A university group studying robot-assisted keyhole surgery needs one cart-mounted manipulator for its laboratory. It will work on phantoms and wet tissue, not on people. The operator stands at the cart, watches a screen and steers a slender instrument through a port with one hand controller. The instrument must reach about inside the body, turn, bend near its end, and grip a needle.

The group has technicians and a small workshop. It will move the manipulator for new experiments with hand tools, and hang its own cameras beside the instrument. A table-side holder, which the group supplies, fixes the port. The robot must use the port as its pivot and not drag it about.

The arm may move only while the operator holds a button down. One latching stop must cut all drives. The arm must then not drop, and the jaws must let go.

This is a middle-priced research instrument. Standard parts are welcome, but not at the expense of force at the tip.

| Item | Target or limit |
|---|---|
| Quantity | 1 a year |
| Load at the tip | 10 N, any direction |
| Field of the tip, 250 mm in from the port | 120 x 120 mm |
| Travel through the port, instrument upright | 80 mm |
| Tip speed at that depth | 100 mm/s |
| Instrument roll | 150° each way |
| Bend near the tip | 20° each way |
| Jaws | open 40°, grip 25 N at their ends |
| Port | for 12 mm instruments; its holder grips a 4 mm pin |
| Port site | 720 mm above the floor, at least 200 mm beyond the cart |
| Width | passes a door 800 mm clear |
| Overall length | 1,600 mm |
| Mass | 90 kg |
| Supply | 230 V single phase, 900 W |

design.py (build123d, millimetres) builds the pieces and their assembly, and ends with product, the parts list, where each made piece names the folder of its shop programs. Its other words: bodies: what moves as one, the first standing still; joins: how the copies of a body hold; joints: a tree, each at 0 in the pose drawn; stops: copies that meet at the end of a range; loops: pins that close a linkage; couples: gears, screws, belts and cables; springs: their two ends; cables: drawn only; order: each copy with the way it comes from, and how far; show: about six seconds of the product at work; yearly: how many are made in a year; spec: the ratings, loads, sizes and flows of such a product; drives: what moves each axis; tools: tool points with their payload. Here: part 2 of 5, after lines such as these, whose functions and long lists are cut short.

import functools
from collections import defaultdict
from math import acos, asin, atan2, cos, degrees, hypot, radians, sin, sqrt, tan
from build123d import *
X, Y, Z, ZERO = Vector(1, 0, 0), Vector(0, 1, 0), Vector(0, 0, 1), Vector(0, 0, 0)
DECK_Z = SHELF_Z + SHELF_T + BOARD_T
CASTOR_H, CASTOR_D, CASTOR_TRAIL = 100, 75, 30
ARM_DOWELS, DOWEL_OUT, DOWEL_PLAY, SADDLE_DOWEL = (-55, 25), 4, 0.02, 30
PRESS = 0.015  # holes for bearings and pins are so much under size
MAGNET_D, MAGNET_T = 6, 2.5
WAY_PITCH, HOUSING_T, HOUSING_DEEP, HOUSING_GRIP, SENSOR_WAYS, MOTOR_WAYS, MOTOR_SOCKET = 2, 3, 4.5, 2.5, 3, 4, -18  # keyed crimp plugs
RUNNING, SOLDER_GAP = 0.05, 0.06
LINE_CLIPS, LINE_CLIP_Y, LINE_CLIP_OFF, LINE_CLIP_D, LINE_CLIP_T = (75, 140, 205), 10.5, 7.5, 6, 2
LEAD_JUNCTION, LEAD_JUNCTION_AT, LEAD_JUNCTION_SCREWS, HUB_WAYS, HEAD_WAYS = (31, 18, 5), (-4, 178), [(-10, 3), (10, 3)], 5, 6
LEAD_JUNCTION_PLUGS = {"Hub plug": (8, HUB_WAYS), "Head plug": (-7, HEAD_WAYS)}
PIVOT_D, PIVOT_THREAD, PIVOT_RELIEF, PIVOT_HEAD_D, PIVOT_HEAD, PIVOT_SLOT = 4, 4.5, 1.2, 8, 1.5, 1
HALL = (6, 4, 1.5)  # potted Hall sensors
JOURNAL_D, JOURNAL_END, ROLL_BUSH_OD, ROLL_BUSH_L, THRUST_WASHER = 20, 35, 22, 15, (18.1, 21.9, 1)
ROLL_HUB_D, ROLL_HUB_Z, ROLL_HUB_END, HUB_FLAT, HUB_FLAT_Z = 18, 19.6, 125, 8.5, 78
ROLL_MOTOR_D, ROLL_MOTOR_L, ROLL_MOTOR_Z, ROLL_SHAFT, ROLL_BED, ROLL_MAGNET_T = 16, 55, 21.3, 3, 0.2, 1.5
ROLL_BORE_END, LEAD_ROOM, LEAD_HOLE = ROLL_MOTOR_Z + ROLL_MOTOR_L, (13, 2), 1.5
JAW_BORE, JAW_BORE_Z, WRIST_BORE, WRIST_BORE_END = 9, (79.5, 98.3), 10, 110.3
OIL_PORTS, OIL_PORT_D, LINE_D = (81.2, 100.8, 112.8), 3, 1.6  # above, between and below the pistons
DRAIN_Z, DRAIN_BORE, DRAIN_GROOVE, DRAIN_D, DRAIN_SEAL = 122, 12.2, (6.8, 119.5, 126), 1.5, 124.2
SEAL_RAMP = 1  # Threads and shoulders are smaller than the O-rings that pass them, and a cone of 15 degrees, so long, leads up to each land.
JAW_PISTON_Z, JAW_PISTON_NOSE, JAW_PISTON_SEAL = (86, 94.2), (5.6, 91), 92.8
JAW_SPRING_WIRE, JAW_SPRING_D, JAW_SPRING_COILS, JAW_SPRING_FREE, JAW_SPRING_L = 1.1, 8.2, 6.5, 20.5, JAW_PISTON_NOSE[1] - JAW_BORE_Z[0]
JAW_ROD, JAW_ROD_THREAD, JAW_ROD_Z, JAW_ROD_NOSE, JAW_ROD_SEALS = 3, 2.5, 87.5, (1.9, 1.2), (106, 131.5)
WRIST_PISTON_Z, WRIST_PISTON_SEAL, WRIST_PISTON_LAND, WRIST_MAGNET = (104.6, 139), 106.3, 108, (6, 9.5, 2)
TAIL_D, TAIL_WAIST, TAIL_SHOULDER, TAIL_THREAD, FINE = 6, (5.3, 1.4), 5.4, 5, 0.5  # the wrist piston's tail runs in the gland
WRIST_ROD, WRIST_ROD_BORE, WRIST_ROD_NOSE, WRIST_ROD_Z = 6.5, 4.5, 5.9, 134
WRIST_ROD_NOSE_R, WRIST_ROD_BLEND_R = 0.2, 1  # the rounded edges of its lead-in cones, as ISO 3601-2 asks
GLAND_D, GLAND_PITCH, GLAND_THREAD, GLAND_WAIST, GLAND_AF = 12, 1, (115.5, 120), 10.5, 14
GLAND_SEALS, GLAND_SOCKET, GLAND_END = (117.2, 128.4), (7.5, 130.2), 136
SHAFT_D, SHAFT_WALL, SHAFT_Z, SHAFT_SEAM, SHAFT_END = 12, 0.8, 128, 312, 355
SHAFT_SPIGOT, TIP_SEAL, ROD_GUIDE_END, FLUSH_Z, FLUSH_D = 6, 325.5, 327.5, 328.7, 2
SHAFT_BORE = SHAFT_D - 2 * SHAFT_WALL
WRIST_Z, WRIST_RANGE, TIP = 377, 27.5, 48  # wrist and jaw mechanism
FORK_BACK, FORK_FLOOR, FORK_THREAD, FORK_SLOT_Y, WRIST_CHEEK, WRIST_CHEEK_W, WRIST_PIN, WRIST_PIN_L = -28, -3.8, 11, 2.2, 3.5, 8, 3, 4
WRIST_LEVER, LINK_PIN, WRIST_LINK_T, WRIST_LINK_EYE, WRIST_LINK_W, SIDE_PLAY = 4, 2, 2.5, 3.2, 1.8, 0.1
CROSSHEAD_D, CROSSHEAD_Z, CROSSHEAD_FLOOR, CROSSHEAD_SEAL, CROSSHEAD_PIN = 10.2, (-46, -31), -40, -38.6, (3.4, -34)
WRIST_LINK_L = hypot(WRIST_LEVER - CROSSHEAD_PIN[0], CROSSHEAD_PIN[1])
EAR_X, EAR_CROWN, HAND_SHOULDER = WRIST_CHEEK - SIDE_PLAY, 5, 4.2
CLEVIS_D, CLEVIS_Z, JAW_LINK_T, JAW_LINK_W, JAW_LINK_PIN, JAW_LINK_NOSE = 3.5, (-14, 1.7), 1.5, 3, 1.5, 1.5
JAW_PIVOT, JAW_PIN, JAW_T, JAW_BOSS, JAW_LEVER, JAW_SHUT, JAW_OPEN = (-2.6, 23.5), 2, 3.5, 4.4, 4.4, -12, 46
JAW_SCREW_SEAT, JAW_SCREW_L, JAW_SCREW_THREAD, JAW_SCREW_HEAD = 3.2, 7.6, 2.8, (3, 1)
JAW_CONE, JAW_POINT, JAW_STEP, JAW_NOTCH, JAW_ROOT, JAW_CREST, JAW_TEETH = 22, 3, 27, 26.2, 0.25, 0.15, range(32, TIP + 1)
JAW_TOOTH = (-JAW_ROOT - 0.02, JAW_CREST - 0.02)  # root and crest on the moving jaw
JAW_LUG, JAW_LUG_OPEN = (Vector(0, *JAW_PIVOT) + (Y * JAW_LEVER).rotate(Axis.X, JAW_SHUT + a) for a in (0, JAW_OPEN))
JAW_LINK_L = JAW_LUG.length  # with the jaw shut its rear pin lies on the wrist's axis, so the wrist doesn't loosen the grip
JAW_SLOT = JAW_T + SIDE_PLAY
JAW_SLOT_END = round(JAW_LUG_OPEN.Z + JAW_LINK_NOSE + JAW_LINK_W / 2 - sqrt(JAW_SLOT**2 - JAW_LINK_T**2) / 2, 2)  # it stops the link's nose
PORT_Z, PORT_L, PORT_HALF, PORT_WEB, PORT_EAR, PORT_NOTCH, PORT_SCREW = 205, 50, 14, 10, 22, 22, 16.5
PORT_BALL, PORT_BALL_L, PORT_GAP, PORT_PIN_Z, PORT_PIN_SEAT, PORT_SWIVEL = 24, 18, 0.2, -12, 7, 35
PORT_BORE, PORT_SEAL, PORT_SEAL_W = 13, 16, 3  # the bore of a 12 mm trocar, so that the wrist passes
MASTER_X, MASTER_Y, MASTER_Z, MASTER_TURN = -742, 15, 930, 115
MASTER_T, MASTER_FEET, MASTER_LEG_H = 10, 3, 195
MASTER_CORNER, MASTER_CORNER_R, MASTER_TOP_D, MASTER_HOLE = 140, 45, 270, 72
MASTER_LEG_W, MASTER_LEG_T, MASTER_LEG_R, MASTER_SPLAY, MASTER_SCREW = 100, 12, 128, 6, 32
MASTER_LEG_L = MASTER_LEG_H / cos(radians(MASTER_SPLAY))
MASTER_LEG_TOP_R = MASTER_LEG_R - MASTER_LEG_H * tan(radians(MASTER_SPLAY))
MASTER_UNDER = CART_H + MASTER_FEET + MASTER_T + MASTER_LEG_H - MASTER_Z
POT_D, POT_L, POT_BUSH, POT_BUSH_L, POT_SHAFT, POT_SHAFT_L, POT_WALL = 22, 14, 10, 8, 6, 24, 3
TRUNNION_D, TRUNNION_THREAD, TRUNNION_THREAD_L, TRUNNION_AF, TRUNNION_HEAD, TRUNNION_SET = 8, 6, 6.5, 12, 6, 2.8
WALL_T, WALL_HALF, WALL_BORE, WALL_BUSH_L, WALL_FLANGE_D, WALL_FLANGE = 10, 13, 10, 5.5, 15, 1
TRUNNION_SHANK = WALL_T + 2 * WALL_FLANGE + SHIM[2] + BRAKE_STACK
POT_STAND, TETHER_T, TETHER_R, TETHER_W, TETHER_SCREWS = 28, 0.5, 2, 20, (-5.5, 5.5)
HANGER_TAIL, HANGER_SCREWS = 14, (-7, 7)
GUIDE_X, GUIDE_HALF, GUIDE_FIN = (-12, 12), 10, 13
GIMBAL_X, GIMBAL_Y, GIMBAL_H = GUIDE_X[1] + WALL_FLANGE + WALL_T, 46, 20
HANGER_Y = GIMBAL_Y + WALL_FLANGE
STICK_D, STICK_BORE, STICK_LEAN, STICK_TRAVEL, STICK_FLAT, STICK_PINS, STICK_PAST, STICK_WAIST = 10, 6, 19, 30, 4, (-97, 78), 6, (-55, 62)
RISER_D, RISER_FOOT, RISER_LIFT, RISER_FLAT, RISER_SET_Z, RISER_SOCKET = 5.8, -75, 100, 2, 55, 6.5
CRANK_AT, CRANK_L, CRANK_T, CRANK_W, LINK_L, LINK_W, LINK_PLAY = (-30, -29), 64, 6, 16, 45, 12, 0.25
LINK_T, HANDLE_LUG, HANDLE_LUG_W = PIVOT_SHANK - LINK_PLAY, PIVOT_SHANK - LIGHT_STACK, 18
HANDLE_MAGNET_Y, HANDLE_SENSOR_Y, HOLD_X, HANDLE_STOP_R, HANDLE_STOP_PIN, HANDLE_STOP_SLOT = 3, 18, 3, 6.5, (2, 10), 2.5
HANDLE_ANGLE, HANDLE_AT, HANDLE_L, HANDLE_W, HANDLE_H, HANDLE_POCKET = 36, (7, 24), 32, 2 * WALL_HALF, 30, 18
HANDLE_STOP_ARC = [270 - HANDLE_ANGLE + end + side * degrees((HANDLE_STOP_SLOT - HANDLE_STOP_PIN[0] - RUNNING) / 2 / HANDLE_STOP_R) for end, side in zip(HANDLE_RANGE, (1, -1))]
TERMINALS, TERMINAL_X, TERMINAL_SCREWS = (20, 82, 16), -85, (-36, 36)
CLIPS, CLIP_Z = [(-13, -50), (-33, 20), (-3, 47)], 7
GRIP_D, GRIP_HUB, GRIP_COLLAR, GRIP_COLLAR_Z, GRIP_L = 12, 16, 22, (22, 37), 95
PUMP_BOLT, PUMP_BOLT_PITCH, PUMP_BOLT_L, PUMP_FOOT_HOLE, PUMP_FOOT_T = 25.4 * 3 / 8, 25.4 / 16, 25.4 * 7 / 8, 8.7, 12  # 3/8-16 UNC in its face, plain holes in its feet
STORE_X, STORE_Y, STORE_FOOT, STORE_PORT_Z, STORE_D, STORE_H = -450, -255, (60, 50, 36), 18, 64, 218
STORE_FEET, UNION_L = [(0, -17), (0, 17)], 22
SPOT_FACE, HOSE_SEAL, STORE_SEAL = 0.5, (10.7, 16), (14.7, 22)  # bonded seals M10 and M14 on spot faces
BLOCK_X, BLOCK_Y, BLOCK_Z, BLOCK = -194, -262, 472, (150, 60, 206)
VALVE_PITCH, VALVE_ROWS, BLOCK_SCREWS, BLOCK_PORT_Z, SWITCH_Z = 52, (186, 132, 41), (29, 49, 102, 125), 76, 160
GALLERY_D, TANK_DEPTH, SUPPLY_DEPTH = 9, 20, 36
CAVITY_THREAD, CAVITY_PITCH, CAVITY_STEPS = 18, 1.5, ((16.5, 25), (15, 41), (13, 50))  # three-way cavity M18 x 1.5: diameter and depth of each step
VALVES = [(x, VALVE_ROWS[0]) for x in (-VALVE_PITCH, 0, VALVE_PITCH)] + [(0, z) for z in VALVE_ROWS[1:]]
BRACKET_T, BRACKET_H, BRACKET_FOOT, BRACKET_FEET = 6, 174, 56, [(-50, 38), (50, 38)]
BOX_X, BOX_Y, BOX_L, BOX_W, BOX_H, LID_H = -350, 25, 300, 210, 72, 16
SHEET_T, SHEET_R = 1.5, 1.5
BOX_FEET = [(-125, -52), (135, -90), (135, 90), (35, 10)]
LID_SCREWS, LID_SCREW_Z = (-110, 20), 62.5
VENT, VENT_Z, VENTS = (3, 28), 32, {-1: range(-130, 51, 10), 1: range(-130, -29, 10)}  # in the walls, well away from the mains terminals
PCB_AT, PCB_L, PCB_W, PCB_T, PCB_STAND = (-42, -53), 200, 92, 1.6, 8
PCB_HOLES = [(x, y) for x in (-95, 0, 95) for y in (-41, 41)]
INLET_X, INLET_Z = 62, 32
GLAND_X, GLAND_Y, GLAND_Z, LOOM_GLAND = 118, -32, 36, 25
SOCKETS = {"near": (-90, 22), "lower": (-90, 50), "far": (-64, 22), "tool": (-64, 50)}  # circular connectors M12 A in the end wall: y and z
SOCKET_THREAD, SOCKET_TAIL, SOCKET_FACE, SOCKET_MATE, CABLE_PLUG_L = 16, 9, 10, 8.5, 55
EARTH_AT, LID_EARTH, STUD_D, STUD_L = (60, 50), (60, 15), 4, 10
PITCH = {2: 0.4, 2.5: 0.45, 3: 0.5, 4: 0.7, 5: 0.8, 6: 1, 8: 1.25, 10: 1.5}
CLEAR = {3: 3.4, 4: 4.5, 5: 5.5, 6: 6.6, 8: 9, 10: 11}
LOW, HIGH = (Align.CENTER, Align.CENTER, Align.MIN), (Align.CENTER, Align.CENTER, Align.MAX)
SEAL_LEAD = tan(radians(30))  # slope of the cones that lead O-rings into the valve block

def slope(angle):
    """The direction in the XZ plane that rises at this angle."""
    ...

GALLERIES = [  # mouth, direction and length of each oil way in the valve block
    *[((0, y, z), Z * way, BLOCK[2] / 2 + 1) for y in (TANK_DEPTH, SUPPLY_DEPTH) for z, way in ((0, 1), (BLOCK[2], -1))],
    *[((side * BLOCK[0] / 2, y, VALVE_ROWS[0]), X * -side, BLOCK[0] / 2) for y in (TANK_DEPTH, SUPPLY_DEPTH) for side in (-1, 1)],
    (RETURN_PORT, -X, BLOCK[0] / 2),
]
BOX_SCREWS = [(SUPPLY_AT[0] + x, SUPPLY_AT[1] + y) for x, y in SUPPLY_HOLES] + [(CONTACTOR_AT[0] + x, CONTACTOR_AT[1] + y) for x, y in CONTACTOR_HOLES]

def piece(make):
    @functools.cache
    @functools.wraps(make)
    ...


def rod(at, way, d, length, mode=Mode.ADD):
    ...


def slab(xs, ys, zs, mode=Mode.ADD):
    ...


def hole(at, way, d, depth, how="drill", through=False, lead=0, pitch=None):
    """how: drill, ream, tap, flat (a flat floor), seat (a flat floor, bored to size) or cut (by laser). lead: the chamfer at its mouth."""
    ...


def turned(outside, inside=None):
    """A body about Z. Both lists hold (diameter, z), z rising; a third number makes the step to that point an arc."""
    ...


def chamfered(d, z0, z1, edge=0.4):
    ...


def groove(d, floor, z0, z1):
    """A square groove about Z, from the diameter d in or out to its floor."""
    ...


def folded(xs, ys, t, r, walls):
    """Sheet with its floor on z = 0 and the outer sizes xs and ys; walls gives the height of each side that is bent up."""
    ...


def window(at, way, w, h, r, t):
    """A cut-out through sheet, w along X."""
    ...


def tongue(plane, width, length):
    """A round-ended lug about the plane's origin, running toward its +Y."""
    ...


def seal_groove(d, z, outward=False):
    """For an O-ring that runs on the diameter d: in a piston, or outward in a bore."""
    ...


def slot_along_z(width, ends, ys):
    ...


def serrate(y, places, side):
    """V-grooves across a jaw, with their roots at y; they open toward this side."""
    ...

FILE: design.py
@piece
def make_roll_hub():
    """The roll motor lies in its upper end, the cylinders of jaw and wrist in its lower end. Its mouth gathers the leak oil."""
    d, bore, (room, room_l), core = JOURNAL_D - RUNNING, ROLL_MOTOR_D + 2 * ROLL_BED, LEAD_ROOM, GLAND_D - GLAND_PITCH
    (roof, step), (start, end) = JAW_BORE_Z, GLAND_THREAD
    with BuildPart() as p:
        turned([(d - 0.6, ROLL_HUB_Z), (d, ROLL_HUB_Z + 0.3), (d, JOURNAL_END), (ROLL_HUB_D, JOURNAL_END), (ROLL_HUB_D, ROLL_HUB_END - 0.4), (ROLL_HUB_D - 0.8, ROLL_HUB_END)],
               [(bore, ROLL_HUB_Z), (bore, ROLL_BORE_END), (room, ROLL_BORE_END), (room, ROLL_BORE_END + room_l), (0, ROLL_BORE_END + room_l), (0, roof), (JAW_BORE, roof), (JAW_BORE, step),
                (WRIST_BORE, step + 0.9), (WRIST_BORE, WRIST_BORE_END), (core, WRIST_BORE_END + 0.9), (core, start - 1.5), (GLAND_D, start - 1.5), (GLAND_D, end),
                (DRAIN_BORE, end), (DRAIN_BORE, ROLL_HUB_END - 0.3), (DRAIN_BORE + 0.6, ROLL_HUB_END)])
        for side, ports in ((-1, OIL_PORTS), (1, (*OIL_PORTS, DRAIN_Z))):  # bleed screws at the front, lines at the rear
            slab((-ROLL_HUB_D, ROLL_HUB_D), (side * HUB_FLAT, side * ROLL_HUB_D), (HUB_FLAT_Z, ROLL_HUB_END), Mode.SUBTRACT)
            for z in ports:
                hole((0, side * HUB_FLAT, z), Y * -side, OIL_PORT_D, HUB_FLAT - JAW_BORE / 2 + 0.5, "tap", True)
        slab((HUB_FLAT, ROLL_HUB_D), (-ROLL_HUB_D, ROLL_HUB_D), (OIL_PORTS[1], ROLL_HUB_END), Mode.SUBTRACT)  # for the wrist's sensor
        hole((ROLL_HUB_D / 2, 0, ROLL_BORE_END + room_l / 2), -X, LEAD_HOLE, (ROLL_HUB_D - room) / 2 + 0.2, through=True, lead=0.3)  # for the motor's lead, which is bedded in silicone
    return p.part


@piece
def make_jaw_piston():
    """Its nose guides the spring, and the rod's nose seats on the floor of its hole."""
    d, (top, foot), (nose, land), core = JAW_BORE - RUNNING, JAW_PISTON_Z, JAW_PISTON_NOSE, JAW_ROD_THREAD - PITCH[JAW_ROD_THREAD]
    with BuildPart() as p:
        turned([(nose - 1, top), (nose, top + 0.5), (nose, land), (d - 0.4, land), (d, land + 0.2), (d, foot)],
               [(0, top), (0, JAW_ROD_Z), (core, JAW_ROD_Z), (core, JAW_ROD_Z + 0.8), (JAW_ROD_THREAD, JAW_ROD_Z + 0.8), (JAW_ROD_THREAD, foot)])
        seal_groove(JAW_BORE, JAW_PISTON_SEAL)
    return p.part


@piece
def make_jaw_spring():
    """Opens the jaw when the oil is dumped: 58 N with the jaw shut and 36 N with it open, against 30 N in the seals. It works at every grip, and is shot-peened."""
    bore = JAW_SPRING_D - 2 * JAW_SPRING_WIRE
    with BuildPart() as p:
        turned([(JAW_SPRING_D, 0), (JAW_SPRING_D, JAW_SPRING_L)], [(bore, 0), (bore, JAW_SPRING_L)])
    return p.part


@piece
def make_wrist_piston():
    """Two seals lie round the jaw's rod. What the first lets by leaves through the cross hole, whose edge lies in a waist, between the gland's seals."""
    d, tail, (top, foot), (waist, waist_l), middle = WRIST_BORE - RUNNING, TAIL_D - RUNNING, WRIST_PISTON_Z, TAIL_WAIST, sum(GLAND_SEALS) / 2
    a, b = middle - waist_l / 2, middle + waist_l / 2
    with BuildPart() as p:
        turned([(d - 0.4, top), (d, top + 0.2), (d, WRIST_PISTON_LAND), (tail, WRIST_PISTON_LAND), (tail, a - SEAL_RAMP), (waist, a), (waist, b), (tail, b + SEAL_RAMP),
                (tail, WRIST_ROD_Z - SEAL_RAMP), (TAIL_SHOULDER, WRIST_ROD_Z), (TAIL_THREAD, WRIST_ROD_Z), (TAIL_THREAD, foot - 0.4), (TAIL_THREAD - 0.8, foot)],
               [(JAW_ROD, top), (JAW_ROD, foot)])
        groove(TAIL_THREAD, TAIL_THREAD - 1.4 * FINE, WRIST_ROD_Z, WRIST_ROD_Z + 2 * FINE)
        seal_groove(WRIST_BORE, WRIST_PISTON_SEAL)
        for z in JAW_ROD_SEALS:
            seal_groove(JAW_ROD, z, True)
        hole((0, waist / 2, middle), -Y, 1, (waist - JAW_ROD) / 2 + 0.2, through=True)
    return p.part


@piece
def make_rod_gland():
    """Two seals, and between them a drain: what the first lets by goes round the waist to the hub's fourth line, and back to the tank."""
    (top, end), (socket, floor), spigot, corners = GLAND_THREAD, GLAND_SOCKET, SHAFT_BORE - SOLDER_GAP, GLAND_AF / cos(radians(30)) + 1
    with BuildPart() as p:
        turned([(GLAND_D - 1.4, top), (GLAND_D, top + 0.7), (GLAND_D, ROLL_HUB_END), (corners, ROLL_HUB_END), (corners, SHAFT_Z), (spigot, SHAFT_Z), (spigot, GLAND_END - 0.4), (spigot - 0.8, GLAND_END)],
               [(TAIL_D + 0.6, top), (TAIL_D, top + 0.3), (TAIL_D, floor), (socket, floor), (socket, GLAND_END)])
        with BuildSketch(Plane.XY.offset(top)):
            RegularPolygon(GLAND_AF / 2, 6, major_radius=False)
        extrude(amount=GLAND_END - top, mode=Mode.INTERSECT)
        groove(GLAND_D, GLAND_WAIST, end, ROLL_HUB_END)
        for z in GLAND_SEALS:
            seal_groove(TAIL_D, z, True)
        groove(TAIL_D, *DRAIN_GROOVE)
        hole((0, GLAND_WAIST / 2, DRAIN_Z), -Y, DRAIN_D, (GLAND_WAIST - DRAIN_GROOVE[0]) / 2 + 0.2, through=True)
    return p.part


@piece
def make_shaft_tube():
    with BuildPart() as p:
        turned([(SHAFT_D, SHAFT_Z), (SHAFT_D, SHAFT_SEAM)], [(SHAFT_BORE, SHAFT_Z), (SHAFT_BORE, SHAFT_SEAM)])
    return p.part


@piece
def make_shaft_end():
    """Its seal on the wrist's rod keeps the shaft dry. The short wet bore beyond it guides the crosshead, and is flushed through two holes."""
    top, spigot, thread_z, core = SHAFT_SEAM - SHAFT_SPIGOT, SHAFT_BORE - SOLDER_GAP, WRIST_Z + FORK_BACK - 1, FORK_THREAD - FINE
    with BuildPart() as p:
        turned([(spigot - 0.8, top), (spigot, top + 0.4), (spigot, SHAFT_SEAM), (SHAFT_D - 0.6, SHAFT_SEAM), (SHAFT_D, SHAFT_SEAM + 0.3), (SHAFT_D, SHAFT_END)],
               [(WRIST_ROD, top), (WRIST_ROD, ROD_GUIDE_END), (SHAFT_BORE, ROD_GUIDE_END), (SHAFT_BORE, thread_z - 1), (core, thread_z - 1), (core, thread_z), (FORK_THREAD, thread_z), (FORK_THREAD, SHAFT_END)])
        seal_groove(WRIST_ROD, TIP_SEAL, True)
        for side in (-1, 1):
            hole((side * SHAFT_D / 2, 0, FLUSH_Z), X * -side, FLUSH_D, SHAFT_WALL + 0.2, through=True)
    return p.part


@piece
def make_wrist_rod():
    """A dry tube round the jaw's rod. The piston's tail screws into it, up to its shoulder. One cone leads it through the tip's seal, the other into the crosshead."""
    d, thread_end, end = WRIST_ROD - RUNNING, WRIST_PISTON_Z[1] + 2 * FINE, WRIST_Z + CROSSHEAD_FLOOR
    a = atan2((d - WRIST_ROD_NOSE) / 2, SEAL_RAMP)
    nose, blend = WRIST_ROD_NOSE_R * tan(radians(45) - a / 2), WRIST_ROD_BLEND_R * tan(a / 2)  # how far each round reaches from its corner
    cone = [(WRIST_ROD_NOSE - 2 * nose, 0), (WRIST_ROD_NOSE + 2 * nose * sin(a), nose * cos(a)), (d - 2 * blend * sin(a), SEAL_RAMP - blend * cos(a)), (d, SEAL_RAMP + blend)]
    upper, lower = [(across, WRIST_ROD_Z + z) for across, z in cone], [(across, end - z) for across, z in cone[::-1]]
    with BuildPart() as p:
        turned([upper[0], (*upper[1], WRIST_ROD_NOSE_R), upper[2], (*upper[3], WRIST_ROD_BLEND_R), lower[0], (*lower[1], WRIST_ROD_BLEND_R), lower[2], (*lower[3], WRIST_ROD_NOSE_R)],
               [(TAIL_THREAD, WRIST_ROD_Z), (TAIL_THREAD, thread_end), (WRIST_ROD_BORE, thread_end), (WRIST_ROD_BORE, end)])
    return p.part


@piece
def make_jaw_rod():
    d, head, (nose, nose_l), ramp = JAW_ROD - RUNNING, CLEVIS_D - RUNNING, JAW_ROD_NOSE, JAW_PISTON_Z[1] + 1
    neck, end = (WRIST_Z + z for z in CLEVIS_Z)
    with BuildPart() as p:
        turned([(nose, JAW_ROD_Z), (nose, JAW_ROD_Z + nose_l), (JAW_ROD_THREAD, JAW_ROD_Z + nose_l + 0.3), (JAW_ROD_THREAD, ramp), (d, ramp + SEAL_RAMP), (d, neck - 1), (head, neck), (head, end)])
        slot_along_z(JAW_LINK_T + SIDE_PLAY, (WRIST_Z - JAW_LINK_W / 2 - SIDE_PLAY, end), (-CLEVIS_D, CLEVIS_D))
        hole((CLEVIS_D / 2, 0, WRIST_Z), -X, JAW_LINK_PIN + SIDE_PLAY, CLEVIS_D, through=True)
    return p.part


@piece
def make_crosshead():
    """Carries the wrist's link, and the seal that keeps the body's fluids out of the wrist's rod."""
    (back, front), (y, z), socket = CROSSHEAD_Z, CROSSHEAD_PIN, WRIST_ROD - RUNNING + SOLDER_GAP
    with BuildPart() as p:
        turned(chamfered(CROSSHEAD_D, back, front), [(socket, back), (socket, CROSSHEAD_FLOOR), (JAW_ROD, CROSSHEAD_FLOOR), (JAW_ROD, front)])
        seal_groove(JAW_ROD, CROSSHEAD_SEAL, True)
        slot_along_z(WRIST_LINK_T + SIDE_PLAY, (z - WRIST_LINK_EYE / 2 - SIDE_PLAY, front), (0, CROSSHEAD_D))
        hole((CROSSHEAD_D / 2, y, z), -X, LINK_PIN + DOWEL_PLAY, CROSSHEAD_D, "ream", True)
    return p.part


@piece
def make_wrist_link():
    with BuildPart() as p:
        with BuildSketch() as outline:
            Rectangle(WRIST_LINK_L, WRIST_LINK_W, align=(Align.MIN, Align.CENTER))
            with Locations((0, 0), (WRIST_LINK_L, 0)):
                Circle(WRIST_LINK_EYE / 2)
            fillet(outline.vertices().filter_by(lambda v: abs(abs(v.Y) - WRIST_LINK_W / 2) < 0.01), 2)
        extrude(amount=WRIST_LINK_T / 2, both=True)
        for x in (0, WRIST_LINK_L):
            hole((x, 0, WRIST_LINK_T / 2), -Z, LINK_PIN + DOWEL_PLAY, WRIST_LINK_T, "ream", True)
    return p.part


@piece
def make_jaw_link():
    with BuildPart() as p:
        with BuildSketch():
            with Locations(((JAW_LINK_L + JAW_LINK_NOSE) / 2, 0)):
                SlotCenterToCenter(JAW_LINK_L + JAW_LINK_NOSE, JAW_LINK_W)
        extrude(amount=JAW_LINK_T / 2, both=True)
        for x in (0, JAW_LINK_L):
            hole((x, 0, JAW_LINK_T / 2), -Z, JAW_LINK_PIN + SIDE_PLAY, JAW_LINK_T, through=True)
    return p.part


@piece
def make_jaw_link_pin():
    """The wrist pins and the walls of the fixed jaw's slot shut it in."""
    with BuildPart() as p:
        turned(chamfered(JAW_LINK_PIN, (SIDE_PLAY - JAW_T) / 2, (JAW_T - SIDE_PLAY) / 2, 0.1))
    return p.part


@piece
def make_wrist_fork():
    shoulder = SHAFT_END - WRIST_Z
    with BuildPart() as p:
        turned([(FORK_THREAD - 0.8, FORK_BACK), (FORK_THREAD, FORK_BACK + 0.4), (FORK_THREAD, shoulder), (SHAFT_D, shoulder), (SHAFT_D, FORK_FLOOR)])
        groove(FORK_THREAD, FORK_THREAD - 0.7, shoulder - 1, shoulder)
        for x in (-WRIST_CHEEK, SHAFT_D / 2):
            extrude(tongue(Plane((x, 0, 0), x_dir=Y, z_dir=-X), WRIST_CHEEK_W, -FORK_FLOOR), SHAFT_D / 2 - WRIST_CHEEK)
        Cylinder(SHAFT_D / 2, -2 * FORK_BACK, mode=Mode.INTERSECT)
        hole(Z * FORK_BACK, Z, CLEVIS_D, FORK_FLOOR - FORK_BACK, "ream", True)
        slot_along_z(WRIST_LINK_T + SIDE_PLAY, (FORK_BACK, FORK_FLOOR), (FORK_SLOT_Y, SHAFT_D))
        hole(X * SHAFT_D / 2, -X, WRIST_PIN - PRESS, SHAFT_D, "ream", True)
    return p.part


def ear_outline():
    """The back of the fixed jaw, seen along X. Its two slopes land on the fork's floor and end the wrist's swing."""
    a = radians(WRIST_RANGE)
    apex = FORK_FLOOR / cos(a)
    with BuildSketch(mode=Mode.PRIVATE) as ear:
        Polygon((0, apex), (SHAFT_D, apex + SHAFT_D * tan(a)), (SHAFT_D, TIP), (-SHAFT_D, TIP), (-SHAFT_D, apex + SHAFT_D * tan(a)), align=None)
        fillet(ear.vertices().sort_by(Axis.Y)[0], EAR_CROWN)
    return ear.sketch


@piece
def make_fixed_jaw():
    """Hand and jaw in one piece."""
    with BuildPart() as p:
        turned([(SHAFT_D, FORK_FLOOR), (SHAFT_D, JAW_CONE), (JAW_POINT, TIP)])
        extrude(Plane.YZ * ear_outline(), SHAFT_D, both=True, mode=Mode.INTERSECT)
        for side in (-1, 1):
            slab((side * EAR_X, side * SHAFT_D), (-SHAFT_D, SHAFT_D), (FORK_FLOOR, HAND_SHOULDER), Mode.SUBTRACT)
        slab((-SHAFT_D, SHAFT_D), (-SHAFT_D, -JAW_CREST), (JAW_STEP, TIP), Mode.SUBTRACT)
        slot_along_z(JAW_SLOT, (FORK_FLOOR, JAW_SLOT_END), (-SHAFT_D, SHAFT_D))
        serrate(JAW_ROOT, JAW_TEETH, -1)
        hole(X * EAR_X, -X, WRIST_PIN + 0.03, 2 * EAR_X, "ream", True)
        hole((EAR_X, WRIST_LEVER, 0), -X, LINK_PIN + DOWEL_PLAY, 2 * EAR_X, "ream", True)
        hole((SHAFT_D / 2, *JAW_PIVOT), -X, JAW_SCREW_HEAD[0] + SIDE_PLAY, SHAFT_D / 2 - JAW_SCREW_SEAT, "flat")
        hole((JAW_SCREW_SEAT, *JAW_PIVOT), -X, JAW_PIN + DOWEL_PLAY, JAW_SCREW_SEAT, "ream", True)
        hole((0, *JAW_PIVOT), -X, JAW_PIN, SHAFT_D / 2, "tap", True)
    return p.part


@piece
def make_jaw_screw():
    """The moving jaw turns on its plain shank."""
    d, head = JAW_SCREW_HEAD
    with BuildPart() as p:
        turned([(JAW_PIN - 0.5, -JAW_SCREW_L), (JAW_PIN, 0.25 - JAW_SCREW_L), (JAW_PIN, 0), (d, 0), (d, head)])
        with Locations((0, 0, head)):
            Box(PIVOT_SLOT, d, head / 2, align=HIGH, mode=Mode.SUBTRACT)
    return p.part


@piece
def make_moving_jaw():
    """Drawn shut, where its teeth lie in those of the fixed jaw. The link works in the notch in its rear end."""
    (root, crest), first = JAW_TOOTH, JAW_TEETH[0] - 0.5
    (y, z), lug, across = JAW_PIVOT, (JAW_LUG.Y, JAW_LUG.Z), (Z * JAW_LINK_W / 2).rotate(Axis.X, JAW_SHUT)
    with BuildPart() as p:
        with BuildSketch(Plane.YZ) as outline:
            Polygon((y - JAW_BOSS / 2, z), (root, z), (root, first), (crest, first + crest - root), (crest, TIP), (-JAW_POINT / 2, TIP), align=None)
            with Locations(((y + lug[0]) / 2, (z + lug[1]) / 2)):
                SlotCenterToCenter(JAW_LEVER, JAW_LINK_W, rotation=JAW_SHUT)
            with Locations(JAW_PIVOT):
                Circle(JAW_BOSS / 2)
            fillet(outline.vertices().sort_by_distance((root, z + across.Z, 0))[0], 1.5)
        extrude(amount=JAW_T / 2, both=True)
        slab((-(JAW_LINK_T + SIDE_PLAY) / 2, (JAW_LINK_T + SIDE_PLAY) / 2), (-SHAFT_D, SHAFT_D), (0, JAW_NOTCH), Mode.SUBTRACT)
        serrate(root, [z - 0.5 for z in JAW_TEETH[1:]], 1)
        hole((JAW_T / 2, *JAW_PIVOT), -X, JAW_PIN + SIDE_PLAY, JAW_T, through=True)
        hole((JAW_T / 2, *lug), -X, JAW_LINK_PIN + SIDE_PLAY, JAW_T, through=True)
    return p.part


def port_half():
    """Lies on +Y of the ball's centre, with its ears toward -Z; they are flared to the shaft's swivel."""
    top = PORT_NOTCH / 2 + (PORT_EAR - PORT_WEB / 2) * tan(radians(PORT_SWIVEL))
    with BuildSketch(Plane.XZ.offset(-PORT_GAP), mode=Mode.PRIVATE) as outline:
        half = [(PORT_L / 2, PORT_WEB / 2), (PORT_L / 2, -PORT_EAR), (top, -PORT_EAR), (PORT_NOTCH / 2, -PORT_WEB / 2)]
        Polygon(*half[::-1], *[(-x, z) for x, z in half], align=None)
        fillet(outline.vertices().filter_by(lambda v: abs(v.X) < PORT_NOTCH / 2 + 0.1), 3.5)
        fillet(outline.vertices().filter_by(lambda v: abs(v.X) > top - 0.1), 0.8)
    extrude(outline.sketch, PORT_GAP - PORT_HALF)
    Sphere(PORT_BALL / 2, mode=Mode.SUBTRACT)


@piece
def make_port_back():
    with BuildPart() as p:
        port_half()
        for side in (-1, 1):
            hole((side * PORT_SCREW, PORT_GAP, 0), Y, 3, PORT_HALF - PORT_GAP, "tap", True)
        hole((-PORT_L / 2, PORT_HALF / 2, PORT_PIN_Z), X, 4 - PRESS, PORT_PIN_SEAT + 4, "ream", True)
    return p.part


@piece
def make_port_front():
    with BuildPart() as p:
        port_half()
        for side in (-1, 1):
            hole((side * PORT_SCREW, PORT_GAP, 0), Y, CLEAR[3], PORT_HALF - PORT_GAP, through=True)
    return p.part


@piece
def make_port_ball():
    r, half, bore = PORT_BALL / 2, PORT_BALL_L / 2, PORT_BORE
    rim = 2 * sqrt(r**2 - half**2)
    with BuildPart() as p:
        turned([(rim, -half), (PORT_BALL, 0, r), (rim, half, r)], [(bore + 0.6, -half), (bore, 0.3 - half), (bore, half - 0.8), (bore + 1.6, half)])
        groove(bore, PORT_SEAL, -PORT_SEAL_W / 2, PORT_SEAL_W / 2)  # for the lip seal
    return p.part


# ---- Hand controller
def leg_screws(radius):
    return [Vector(radius, y).rotate(Axis.Z, MASTER_TURN + 120 * k) for k in range(3) for y in (-MASTER_SCREW, MASTER_SCREW)]

@piece
def make_master_base():
    with BuildPart() as p:
        with BuildSketch() as outline:
            RegularPolygon(MASTER_CORNER + 2 * MASTER_CORNER_R, 3, rotation=MASTER_TURN)
            fillet(outline.vertices(), MASTER_CORNER_R)
        extrude(amount=MASTER_T)
        for at in leg_screws(MASTER_LEG_R):
            hole(at, Z, CLEAR[5], MASTER_T, through=True, lead=2.85)  # countersunk for ISO 10642
        for y in TERMINAL_SCREWS:
            hole((TERMINAL_X, y, 0), Z, 3, MASTER_T, "tap", True)
    return p.part


@piece
def make_master_top():
    with BuildPart() as p:
        with BuildSketch():
            Circle(MASTER_TOP_D / 2)
            Circle(MASTER_HOLE / 2, mode=Mode.SUBTRACT)
        extrude(amount=MASTER_T)
        for at in leg_screws(MASTER_LEG_TOP_R):
            hole(at + Z * MASTER_T, -Z, CLEAR[5], MASTER_T, through=True, lead=2.85)  # countersunk for ISO 10642
        for x in HANGER_SCREWS:
            hole((x, HANGER_Y + WALL_T / 2, MASTER_T), -Z, CLEAR[4], MASTER_T, through=True, lead=2.25)
    return p.part


@piece
def make_master_leg():
    up, rise = slope(90 - MASTER_SPLAY), MASTER_LEG_T / 2 * tan(radians(MASTER_SPLAY))
    with BuildPart() as p:
        with BuildSketch(Plane.XZ):
            Polygon((-MASTER_LEG_T / 2, rise), (MASTER_LEG_T / 2, -rise), (MASTER_LEG_T / 2, MASTER_LEG_L - rise), (-MASTER_LEG_T / 2, MASTER_LEG_L + rise), align=None)
        extrude(amount=MASTER_LEG_W / 2, both=True)
        for y in (-MASTER_SCREW, MASTER_SCREW):
            hole((0, y, 0), up, 5, 12, "tap")
            hole((0, y, MASTER_LEG_L), -up, 5, 12, "tap")
    return p.part


def wall_holes(at, way, side):
    """The seat of a trunnion's bushes, from the wall's outer face, and the threads for the tether in its side."""
    hole(at, way, WALL_BORE, WALL_T, "ream", True, 0.3)
    for off in TETHER_SCREWS:
        hole(Vector(at) + way * WALL_T / 2 + side * WALL_HALF + way.cross(side) * off, -side, 3, 5.5, "tap")


@piece
def make_trunnion():
    """Its shoulder seats on the part that turns, and so sets the height of the disc springs."""
    d, m, top, corners = TRUNNION_D - 0.03, TRUNNION_THREAD, TRUNNION_SHANK + TRUNNION_HEAD, TRUNNION_AF / cos(radians(30)) + 1
    with BuildPart() as p:
        turned([(m - 1.4, -TRUNNION_THREAD_L), (m, 0.7 - TRUNNION_THREAD_L), (m, 0), (d - 0.4, 0), (d, 0.2), (d, TRUNNION_SHANK), (corners, TRUNNION_SHANK), (corners, top)])
        groove(m, m - 1.4, -1.5, 0)
        hexagon(TRUNNION_AF, -TRUNNION_THREAD_L, top, Mode.INTERSECT)
        hole(Z * top, -Z, POT_SHAFT + 0.02, top - POT_STAND + POT_SHAFT_L + 0.4, "ream", lead=0.3)
        hole((0, TRUNNION_AF / 2, TRUNNION_SHANK + TRUNNION_SET), -Y, 3, TRUNNION_AF / 2 - 2, "tap", True)
    return p.part


@piece
def make_pot_tether():
    screws_z = POT_STAND - WALL_FLANGE - WALL_T / 2
    with BuildPart() as p:
        folded((-TETHER_W / 2, WALL_HALF + TETHER_T), (-TETHER_W / 2, TETHER_W / 2), TETHER_T, TETHER_R, {"+X": screws_z + 4.5})
        hole(ZERO, Z, POT_BUSH + 0.2, TETHER_T, "cut", True)
        for y in TETHER_SCREWS:
            hole((WALL_HALF + TETHER_T, y, screws_z), -X, CLEAR[3], TETHER_T, "cut", True)
    return p.part


@piece
def make_hanger():
    """Hangs under the controller's top, and carries the trunnion of the tilt."""
    with BuildPart() as p:
        slab((-WALL_HALF, WALL_HALF), (0, WALL_T), (-HANGER_TAIL, MASTER_UNDER))
        wall_holes(Y * WALL_T, -Y, X)
        for x in HANGER_SCREWS:
            hole((x, WALL_T / 2, MASTER_UNDER), -Z, 4, 11.5, "tap")
    return p.part


@piece
def make_gimbal_arm():
    back, front, inner, end = GIMBAL_Y, GIMBAL_Y - WALL_T, GIMBAL_X - WALL_T, GIMBAL_H / 2
    with BuildPart() as p:
        with BuildSketch() as outline:
            Polygon((inner, -WALL_HALF), (GIMBAL_X, -WALL_HALF), (GIMBAL_X, back), (-end, back), (-end, front), (inner, front), align=None)
            fillet(outline.vertices().sort_by_distance((inner, front, 0))[0], 8)
            fillet(outline.vertices().sort_by_distance((GIMBAL_X, back, 0))[0], 14)
        extrude(amount=GIMBAL_H / 2, both=True)
        hole(Y * back, -Y, TRUNNION_THREAD, WALL_T, "tap", True)
        wall_holes(X * GIMBAL_X, -X, -Y)
    return p.part


@piece
def make_stick_guide():
    with BuildPart() as p:
        with BuildSketch(Plane.XZ.offset(-GUIDE_HALF)) as fin:
            Polygon((GUIDE_X[0], GUIDE_HALF), (CRANK_AT[0] - 8, CRANK_AT[1]), (CRANK_AT[0], CRANK_AT[1] - 8), (GUIDE_X[1], -GUIDE_HALF), (GUIDE_X[1], GUIDE_HALF), align=None)
            with Locations(CRANK_AT):
                Circle(GUIDE_FIN)
            fillet(fin.vertices().filter_by(lambda v: v.Y < -GUIDE_HALF - 1), 6)
        extrude(amount=POT_WALL)
        slab(GUIDE_X, (-GUIDE_HALF, GUIDE_HALF), (-GUIDE_HALF, GUIDE_HALF))
        hole((CRANK_AT[0], GUIDE_HALF - POT_WALL, CRANK_AT[1]), Y, POT_BUSH + 0.2, POT_WALL, through=True)
        hole(Z * GUIDE_HALF, -Z, STICK_D + RUNNING, 2 * GUIDE_HALF, "ream", True, 0.4)
        hole(X * GUIDE_X[1], -X, TRUNNION_THREAD, GUIDE_X[1] - STICK_FLAT + 0.5, "tap", True)
        hole(X * GUIDE_X[0], X, 4, -GUIDE_X[0] - STICK_FLAT, "tap", True)
    return p.part


@piece
def make_stick():
    foot, top, wall = STICK_PINS[0] - STICK_PAST, STICK_WAIST[1], (STICK_D - STICK_BORE) / 2
    with BuildPart() as p:
        turned(chamfered(STICK_D, foot, top), [(STICK_BORE, foot), (STICK_BORE, top)])
        slab((-STICK_D, -STICK_FLAT), (-STICK_D, STICK_D), (-STICK_TRAVEL - 2, 2), Mode.SUBTRACT)  # the drag screw runs here and ends the travel
        slab((-STICK_D, STICK_D), (-STICK_D, -STICK_FLAT), (foot, STICK_WAIST[0]), Mode.SUBTRACT)
        hole((0, -STICK_FLAT, STICK_PINS[0]), Y, 3.1, wall, through=True)
        hole((0, STICK_D / 2, RISER_SET_Z), -Y, 3, wall + 0.5, "tap", True)
    return p.part


@piece
def make_stick_plug():
    """A barrel nut in the stick's foot, for the link's pivot."""
    with BuildPart() as p:
        turned(chamfered(RISER_D, -STICK_PAST, STICK_PAST))
        hole(Y * -RISER_D / 2, Y, 3, RISER_D, "tap", True)
    return p.part


@piece
def make_riser():
    """The set screw on its flat locks it, keeps it from turning and ends its lift."""
    with BuildPart() as p:
        turned(chamfered(RISER_D, RISER_FOOT, STICK_WAIST[1] + RISER_SOCKET))
        slab((-RISER_D, RISER_D), (RISER_FLAT, RISER_D), (RISER_SET_Z - RISER_LIFT - 1.5, RISER_SET_Z + 1.5), Mode.SUBTRACT)
    return p.part


@piece
def make_riser_head():
    foot, pin = STICK_WAIST[1], STICK_PINS[1]
    with BuildPart() as p:
        turned(chamfered(STICK_D, foot, pin + STICK_PAST))
        slab((-STICK_D, STICK_D), (-STICK_D, -STICK_FLAT), (foot, pin + STICK_PAST), Mode.SUBTRACT)
        hole(Z * foot, Z, RISER_D + 0.05, RISER_SOCKET, "flat")
        hole((0, -STICK_FLAT, pin), Y, 3, STICK_FLAT + STICK_D / 2, "tap", True)
        hole((0, -STICK_FLAT, pin - HANDLE_STOP_R), Y, HANDLE_STOP_PIN[0] - PRESS, STICK_FLAT + STICK_D / 2, "ream", True)
        hole((0, STICK_D / 2, pin), -Y, MAGNET_D + 0.1, STICK_D / 2 - HANDLE_MAGNET_Y, "flat")  # for the magnet of the handle's sensor
    return p.part


@piece
def make_crank():
    with BuildPart() as p:
        with BuildSketch():
            with Locations((CRANK_L / 2, 0)):
                SlotCenterToCenter(CRANK_L, CRANK_W)
        extrude(amount=CRANK_T)
        hole(Z * CRANK_T, -Z, POT_SHAFT + 0.02, CRANK_T, "ream", True, 0.3)
        hole((CRANK_L, 0, CRANK_T), -Z, 3, CRANK_T, "tap", True)
        hole((-CRANK_W / 2, 0, CRANK_T / 2), X, 3, CRANK_W / 2 - 2, "tap", True)
    return p.part


@piece
def make_link():
    with BuildPart() as p:
        with BuildSketch():
            with Locations((LINK_L / 2, 0)):
                SlotCenterToCenter(LINK_L, LINK_W)
        extrude(amount=LINK_T)
        for x in (0, LINK_L):
            hole((x, 0, LINK_T), -Z, PIVOT_D, LINK_T, "ream", True)
    return p.part


@piece
def make_handle_block():
    """About its pivot on the stick, with its front on y = 0."""
    (x, z), y = HANDLE_AT, HANDLE_W / 2
    with BuildPart() as p:
        with BuildSketch(Plane.XZ) as outline:
            with Locations(HANDLE_AT):
                Rectangle(HANDLE_L, HANDLE_H)
            fillet(outline.vertices().sort_by_distance((0, 0, 0))[1:], 2)
        extrude(amount=-HANDLE_W)
        with BuildSketch(Plane.XZ) as lug:
            add(tongue(Plane.XY, HANDLE_LUG_W, z))
            add(outline.sketch_local)
            fillet(lug.vertices().sort_by_distance((HANDLE_LUG_W / 2, z - HANDLE_H / 2, 0))[0], 3.5)
            with BuildLine(mode=Mode.PRIVATE) as arc:
                CenterArc((0, 0), HANDLE_STOP_R, HANDLE_STOP_ARC[0], HANDLE_STOP_ARC[1] - HANDLE_STOP_ARC[0])
            SlotArc(arc.edge(), HANDLE_STOP_SLOT, mode=Mode.SUBTRACT)  # its ends meet the pin in the riser's head
        extrude(amount=-HANDLE_LUG)
        hole(Y * HANDLE_LUG, -Y, PIVOT_D, HANDLE_LUG, "ream", True)
        hole((x - HANDLE_L / 2, y, z), X, HANDLE_POCKET, HANDLE_L - WALL_T, "flat")
        wall_holes((x + HANDLE_L / 2, y, z), -X, Y)
    return p.part


@piece
def make_grip():
    a, b = GRIP_COLLAR_Z
    with BuildPart() as p:
        turned([(GRIP_HUB - 1, 0), (GRIP_HUB, 0.5), (GRIP_HUB, a), (GRIP_COLLAR - 2, a), (GRIP_COLLAR, a + 1), (GRIP_COLLAR, b - 4), (GRIP_D, b), (GRIP_D, GRIP_L - 2), (GRIP_D - 4, GRIP_L, 2)])
        hole(ZERO, Z, TRUNNION_THREAD, TRUNNION_THREAD_L + 2, "tap")
    return p.part


# ---- Power unit and control box
@piece
def make_valve_block():
    """Its front lies on y = 0. The front galleries lead to the tank, the rear ones carry the supply."""
    w, t, h = BLOCK
    with BuildPart() as p:
        slab((-w / 2, w / 2), (0, t), (0, h))
        for at, way, length in (*GALLERIES, ((0, t, SWITCH_Z), -Y, t - SUPPLY_DEPTH)):
            hole(at, way, GALLERY_D, length)
            hole(at, way, 10, 9, "tap", pitch=1)  # port M10 x 1
        for x, z in VALVES:  # Each gallery breaks into a wider step than the seal that passes it.
            for (wide, start), (d, _) in zip(CAVITY_STEPS, CAVITY_STEPS[1:]):
                hole((x, 0, z), Y, wide, start, "flat")
                with Locations(Plane((x, start, z), z_dir=Y)):
                    Cone(wide / 2, d / 2, (wide - d) / 2 / SEAL_LEAD, align=LOW, mode=Mode.SUBTRACT)
            hole((x, 0, z), Y, *CAVITY_STEPS[-1], "flat")
            hole((x, 0, z), Y, CAVITY_THREAD, 13, "tap", pitch=CAVITY_PITCH, lead=0.5)
        for x, z in VALVES[:3]:
            hole((x, t, z), -Y, 5, t - CAVITY_STEPS[-1][1], "tap", True)
        for side in (-1, 1):
            for z in BLOCK_SCREWS:
                hole((side * VALVE_PITCH, 0, z), Y, CLEAR[5], t, through=True)
    return p.part


@piece
def make_block_bracket():
    with BuildPart() as p:
        folded((-BLOCK[0] / 2, BLOCK[0] / 2), (0, BRACKET_FOOT), BRACKET_T, 1.5 * BRACKET_T, {"-Y": BRACKET_H})
        for x, y in BRACKET_FEET:
            hole((x, y, BRACKET_T), -Z, 6, BRACKET_T, "tap", True)
        for side in (-1, 1):
            for z in BLOCK_SCREWS:
                hole((side * VALVE_PITCH, 0, BLOCK_Z + z - DECK_Z), Y, 5, BRACKET_T, "tap", True)
    return p.part


@piece
def make_accumulator_foot():
    w, _, h = STORE_FOOT
    with BuildPart() as p:
        Box(*STORE_FOOT, align=LOW)
        hole((-w / 2, 0, STORE_PORT_Z), X, GALLERY_D, w, through=True)
        for side in (-1, 1):
            hole((side * w / 2, 0, STORE_PORT_Z), X * -side, HOSE_SEAL[1] + 1, SPOT_FACE, "flat")
            hole((side * (w / 2 - SPOT_FACE), 0, STORE_PORT_Z), X * -side, 10, 10, "tap", pitch=1)  # port M10 x 1
        hole(Z * h, -Z, STORE_SEAL[1] + 1, SPOT_FACE, "flat")
        hole(Z * (h - SPOT_FACE), -Z, 14, 13.5, "tap", pitch=1.5)  # port M14 x 1.5
        for x, y in STORE_FEET:
            hole((x, y, 0), Z, 6, 11, "tap")
    return p.part


@piece
def make_control_box():
    t = SHEET_T
    with BuildPart() as p:
        folded((-BOX_L / 2, BOX_L / 2), (-BOX_W / 2, BOX_W / 2), t, SHEET_R, {"-X": BOX_H, "+X": BOX_H, "-Y": BOX_H - SHEET_R, "+Y": BOX_H - SHEET_R})
        for spots, d in ((BOX_FEET, 6.4), (BOX_SCREWS, CLEAR[3]), ([(PCB_AT[0] + x, PCB_AT[1] + y) for x, y in PCB_HOLES], 4.2), ([EARTH_AT], STUD_D)):
            for x, y in spots:
                hole((x, y, 0), Z, d, t, "cut", True)
        hole((BOX_L / 2, GLAND_Y, GLAND_Z), -X, LOOM_GLAND + 0.3, t, "cut", True)
        for y, z in SOCKETS.values():
            hole((BOX_L / 2, y, z), -X, SOCKET_THREAD + 0.2, t, "cut", True)
        hole((GLAND_X, BOX_W / 2, GLAND_Z), -Y, 16.2, t, "cut", True)
        window((INLET_X, BOX_W / 2, INLET_Z), -Y, MAINS_CUT_H, MAINS_CUT_W, 1, t)  # IEC inlet C14
        for side in (-1, 1):
            for x in LID_SCREWS:
                hole((x, side * BOX_W / 2, LID_SCREW_Z), Y * -side, 2.7, t, "cut", True)
            for x in VENTS[side]:
                window((x, side * BOX_W / 2, VENT_Z), Y * -side, *VENT, 1.4, t)
    return p.part


@piece
def make_box_lid():
    """Closed, so that nothing drips or drops onto the mains."""
    t = SHEET_T
    with BuildPart() as p:
        folded((-BOX_L / 2, BOX_L / 2), (-BOX_W / 2 - t, BOX_W / 2 + t), t, SHEET_R, {"-Y": LID_H, "+Y": LID_H})
        hole((LID_EARTH[0], -LID_EARTH[1], 0), Z, STUD_D, t, "cut", True)
        for side in (-1, 1):
            for x in LID_SCREWS:
                hole((x, side * (BOX_W / 2 + t), BOX_H + t - LID_SCREW_Z), Y * -side, 3.9, t, "cut", True)
    return p.part


@piece
def make_control_board():
    with BuildPart() as p:
        Box(PCB_L, PCB_W, PCB_T, align=LOW)
        for x, y in PCB_HOLES:
            hole((x, y, 0), Z, 3.2, PCB_T, through=True)
    return p.part


# ---- Standard parts
def hexagon(af, z0, z1, mode=Mode.ADD):
    with BuildSketch(Plane.XY.offset(z0), mode=Mode.PRIVATE) as six:
        RegularPolygon(af / 2, 6, major_radius=False)
    extrude(six.sketch, z1 - z0, mode=mode)


def shank(d, length):
    edge = min(0.12 * d, 0.6)
    return [(d - 2 * edge, -length), (d, edge - length)]


@piece
def make_cap_screw(d, length):
    head, key = {3: (5.5, 2.5), 4: (7, 3), 5: (8.5, 4), 6: (10, 5), 8: (13, 6), PUMP_BOLT: (14.3, 7.9)}[d]
    with BuildPart() as p:
        turned([*shank(d, length), (d, 0), (head, 0), (head, 0.9 * d), (0.9 * head, d)])
        hexagon(key, 0.45 * d, d, Mode.SUBTRACT)
    return p.part


@piece
def make_button_screw(d, length):
    head, high = 1.9 * d, 0.55 * d
    with BuildPart() as p:
        turned([*shank(d, length), (d, 0), (head, 0), (head, 0.15 * high), (0.85 * d, high, 1.1 * d)])
        hexagon(0.65 * d, 0.4 * high, high, Mode.SUBTRACT)
    return p.part


@piece
def make_countersunk_screw(d, length):
    with BuildPart() as p:
        turned([*shank(d, length), (d, -0.62 * d), (2.24 * d, 0)])
        hexagon(0.6 * d, -0.44 * d, 0, Mode.SUBTRACT)
    return p.part


@piece
def make_set_screw(d, length):
    with BuildPart() as p:
        turned([*shank(d, length), (d, 0)])
        hexagon(d / 2, -0.39 * length, 0, Mode.SUBTRACT)
    return p.part


@piece
def make_tapping_screw(d, length):
    with BuildPart() as p:
        turned([(0.7, -length), (d, 0.8 * d - length), (d, 0), (6.6, 0), (6.6, 1.6), (4.5, 2.9)])
        slab((-1.8, 1.8), (-0.4, 0.4), (1.4, 2.9), Mode.SUBTRACT)
        slab((-0.4, 0.4), (-1.8, 1.8), (1.4, 2.9), Mode.SUBTRACT)
    return p.part


@piece
def make_nut(d, af, height):
    with BuildPart() as p:
        hexagon(af, 0, height)
        rod(ZERO, Z, d, height, Mode.SUBTRACT)
    return p.part


@piece
def make_pin(d, length):
    with BuildPart() as p:
        turned(chamfered(d, 0, length, min(0.1 * d, 0.2)))
    return p.part


@piece
def make_ring(bore, outside, width):
    """Bearing rings, bushes, washers and standoffs."""
    with BuildPart() as p:
        turned([(outside, 0), (outside, width)], [(bore, 0), (bore, width)])
    return p.part


@piece
def make_o_ring(bore, cord):
    with BuildPart() as p:
        Torus((bore + cord) / 2, cord / 2)
    return p.part


@piece
def make_lip_seal():
    half, lip = PORT_SEAL_W / 2, SHAFT_D - 0.2
    with BuildPart() as p:
        turned([(PORT_SEAL + 0.2, -half), (PORT_SEAL + 0.2, half)],
               [(PORT_BORE + 0.4, -half), (lip, 0.6), (lip + 0.6, 0.9), (PORT_BORE + 0.8, -0.7), (PORT_BORE + 1.4, -0.7), (PORT_BORE + 1.4, half)])
    return p.part


@piece
def make_cable_tie(d, loom, width):
    """Drawn tight round a rod on Z and the loom on its +X side."""
    off = (d + loom) / 2
    flank = X.rotate(Axis.Z, degrees(acos((d - loom) / 2 / off)))
    with BuildPart() as p:
        with BuildSketch():
            with Locations((off + loom / 2 + 2, 0)):  # its head
                Rectangle(3, 3)
            for more, mode in ((1, Mode.ADD), (0, Mode.SUBTRACT)):
                a, b = flank * (d / 2 + more), X * off + flank * (loom / 2 + more)
                Circle(d / 2 + more, mode=mode)
                Polygon((a.X, a.Y), (a.X, -a.Y), (b.X, -b.Y), (b.X, b.Y), align=None, mode=mode)
                with Locations((off, 0)):
                    Circle(loom / 2 + more, mode=mode)
        extrude(amount=width / 2, both=True)
    return p.part


@piece
def make_cable_clip():
    with BuildPart() as p:
        Box(19, 19, 2, align=LOW)
        rod((-4, 0, CLIP_Z), X, 11.5, 8)
        rod((-4, 0, CLIP_Z), X, 9, 8, Mode.SUBTRACT)
    return p.part


@piece
def make_disc_spring(bore, outside, t, stack):
    """As fitted, one of a pair."""
    with BuildPart() as p:
        turned([(outside, 0), (outside, t)], [(bore, stack / 2 - t), (bore, stack / 2)])
    return p.part


@piece
def make_flanged_bush():
    with BuildPart() as p:
        turned([(WALL_FLANGE_D, 0), (WALL_FLANGE_D, WALL_FLANGE), (WALL_BORE + 0.04, WALL_FLANGE), (WALL_BORE + 0.04, WALL_BUSH_L - 0.3), (WALL_BORE - 0.5, WALL_BUSH_L)],
               [(TRUNNION_D + 0.02, 0), (TRUNNION_D + 0.02, WALL_BUSH_L)])
    return p.part


@piece
def make_clinch_nut():
    with BuildPart() as p:
        turned([(6.4, -0.9), (6.4, 0), (8.7, 0), (8.7, 2)], [(5, -0.9), (5, 2)])
    return p.part


@piece
def make_rubber_foot():
    with BuildPart() as p:
        turned([(16.8, -MASTER_FEET), (20, 0)])
    return p.part


@piece
def make_loom_gland():
    with BuildPart() as p:
        turned([(LOOM_GLAND, -8), (LOOM_GLAND, 0), (24, 0), (24, 8), (32, 8), (32, 24), (24, 30)])
        hexagon(29, 0, 5)
        rod(Z * -8, Z, 18, 38, Mode.SUBTRACT)
    return p.part


@piece
def make_wall_socket():
    """M12 A, fitted from the rear; its flange lies behind z = 0."""
    floor = SOCKET_FACE - SOCKET_MATE - 0.5
    with BuildPart() as p:
        turned([(SOCKET_THREAD, -SOCKET_TAIL), (SOCKET_THREAD, -3), (20, -3), (20, 0), (SOCKET_THREAD, 0), (SOCKET_THREAD, SOCKET_FACE - 0.4), (SOCKET_THREAD - 0.8, SOCKET_FACE)],
               [(0, -SOCKET_TAIL), (0, floor), (12, floor), (12, SOCKET_FACE)])
        rod(Z * floor, Z, 8.4, SOCKET_MATE)
        slab((-0.45, 0.45), (3.85, 5), (floor, SOCKET_FACE), Mode.SUBTRACT)  # keyway
    return p.part


@piece
def make_cable_plug():
    """M12 A; its ring seats on z = 0."""
    end = CABLE_PLUG_L - SOCKET_MATE
    with BuildPart() as p:
        turned([(12, -SOCKET_MATE), (12, 0), (20, 0), (20, 5.5), (19, 6), (19, end - 12), (14, end - 9), (14, end)], [(8.7, -SOCKET_MATE), (8.7, 0), (0, 0), (0, end)])
    return p.part


def plug_housing(plane, ways, mode):
    """A crimp plug's body, or its socket, behind the plane. A rib on one side keys it, and the plug is a little too wide, so that it grips."""
    with BuildSketch(plane, mode=Mode.PRIVATE) as outline:
        Rectangle(WAY_PITCH * (ways + 1) + (2 * PRESS if mode == Mode.ADD else 0), HOUSING_T + (2 * PRESS if mode == Mode.ADD else 0))
        with Locations((0, HOUSING_T / 2)):
            Rectangle(WAY_PITCH, 1)
    extrude(outline.sketch, -HOUSING_DEEP, mode=mode)


@piece
def make_crimp_plug(ways):
    with BuildPart() as p:
        plug_housing(Plane.XY, ways, Mode.ADD)
        Box(WAY_PITCH * (ways + 1) + 1, HOUSING_T + 1, HOUSING_GRIP, align=LOW)
    return p.part


def junction_socket(x):
    return Plane((x, -LEAD_JUNCTION[1] / 2, LEAD_JUNCTION[2] / 2), x_dir=X, z_dir=-Y)


@piece
def make_lead_junction():
    l, w, h = LEAD_JUNCTION
    with BuildPart() as p:
        Box(l, w, h, align=LOW)
        for x, ways in LEAD_JUNCTION_PLUGS.values():
            plug_housing(junction_socket(x), ways, Mode.SUBTRACT)
        for x, y in LEAD_JUNCTION_SCREWS:
            rod((x, y, 0), Z, CLEAR[3], h, Mode.SUBTRACT)
            rod((x, y, LINE_CLIP_T), Z, 6.2, h, Mode.SUBTRACT)
    return p.part


@piece
def make_line_clip():
    """About its screw; the loom runs along Y."""
    r = LINE_CLIP_D / 2 + 1
    with BuildPart() as p:
        with BuildSketch(Plane.XZ):
            with Locations((LINE_CLIP_OFF, 0)):
                Rectangle(LINE_CLIP_OFF + 4, LINE_CLIP_T, align=(Align.MAX, Align.MIN))
            with Locations((LINE_CLIP_OFF, r)):
                Circle(r)
                Circle(r - 1, mode=Mode.SUBTRACT)
        extrude(amount=4, both=True)
        rod(ZERO, Z, CLEAR[3], LINE_CLIP_T, Mode.SUBTRACT)
    return p.part


@piece
def make_lock_nut():
    with BuildPart() as p:
        turned([(9.4, 0), (9.4, 6.3), (8, 7)])
        hexagon(10, 0, 5.2)
        rod(ZERO, Z, 6, 7, Mode.SUBTRACT)
    return p.part


@piece
def make_lead_sleeve():
    """Shrunk over a potentiometer's three tags and their leads."""
    with BuildPart() as p:
        with BuildSketch(Plane.XY.offset(-POT_L)):
            SlotOverall(13.4, 2)
            Rectangle(11.55, 0.55, mode=Mode.SUBTRACT)
        extrude(amount=-4.5)
    return p.part


@piece
def make_hall_sensor():
    with BuildPart() as p:
        Box(*HALL, align=LOW)
        fillet(p.edges().filter_by(Axis.Z), 0.5)
    return p.part


@piece
def make_pressure_switch():
    with BuildPart() as p:
        turned([(10, -8), (10, 0), (22, 0), (22, 30), (14, 34)])
        hexagon(24, 0, 10)
        rod(Z * -8, Z, 3, 10, Mode.SUBTRACT)
    return p.part


@piece
def make_gland():
    with BuildPart() as p:
        turned([(16, -8), (16, 0), (15.2, 0), (15.2, 5.5), (21.2, 5.5), (21.2, 20), (15.2, 25)])
        hexagon(19, 0, 3.5)
        rod(Z * -8, Z, 8.2, 33, Mode.SUBTRACT)
    return p.part


# ---- Bought units: cart and scaffold
CASTOR_AXLE = Vector(CASTOR_TRAIL, 0, CASTOR_D / 2 - CASTOR_H)


@piece
def make_castor_fork():
    with BuildPart() as p:
        turned([(44, -7.7), (44, -2.5), (39, 0, 2.5), (10, 0), (10, 24), (8, 25)])
        for side in (-1, 1):
            with BuildSketch(Plane.XZ.offset(side * 15.75)):
                Polygon((-14, -7), (14, -7), (CASTOR_AXLE.X + 9, CASTOR_AXLE.Z + 5), (CASTOR_AXLE.X - 9, CASTOR_AXLE.Z - 5), align=None)
                with Locations((CASTOR_AXLE.X, CASTOR_AXLE.Z)):
                    Circle(10.4)
            extrude(amount=1.25, both=True)
        rod(CASTOR_AXLE - Y * 20, Y, 8, 40)
        slab((15, 79.5), (-14.5, 14.5), (-23, -20.5))  # brake pedal
    return p.part


@piece
def make_castor_wheel():
    with BuildPart() as p:
        turned([(CASTOR_D - 10, -12.5), (CASTOR_D, -7.5, 5), (CASTOR_D, 7.5), (CASTOR_D - 10, 12.5, 5)], [(8.2, -12.5), (8.2, 12.5)])
        rod(Z * -14.3, Z, 18, 28.6)
        rod(Z * -14.3, Z, 8.2, 28.6, Mode.SUBTRACT)
    return p.part
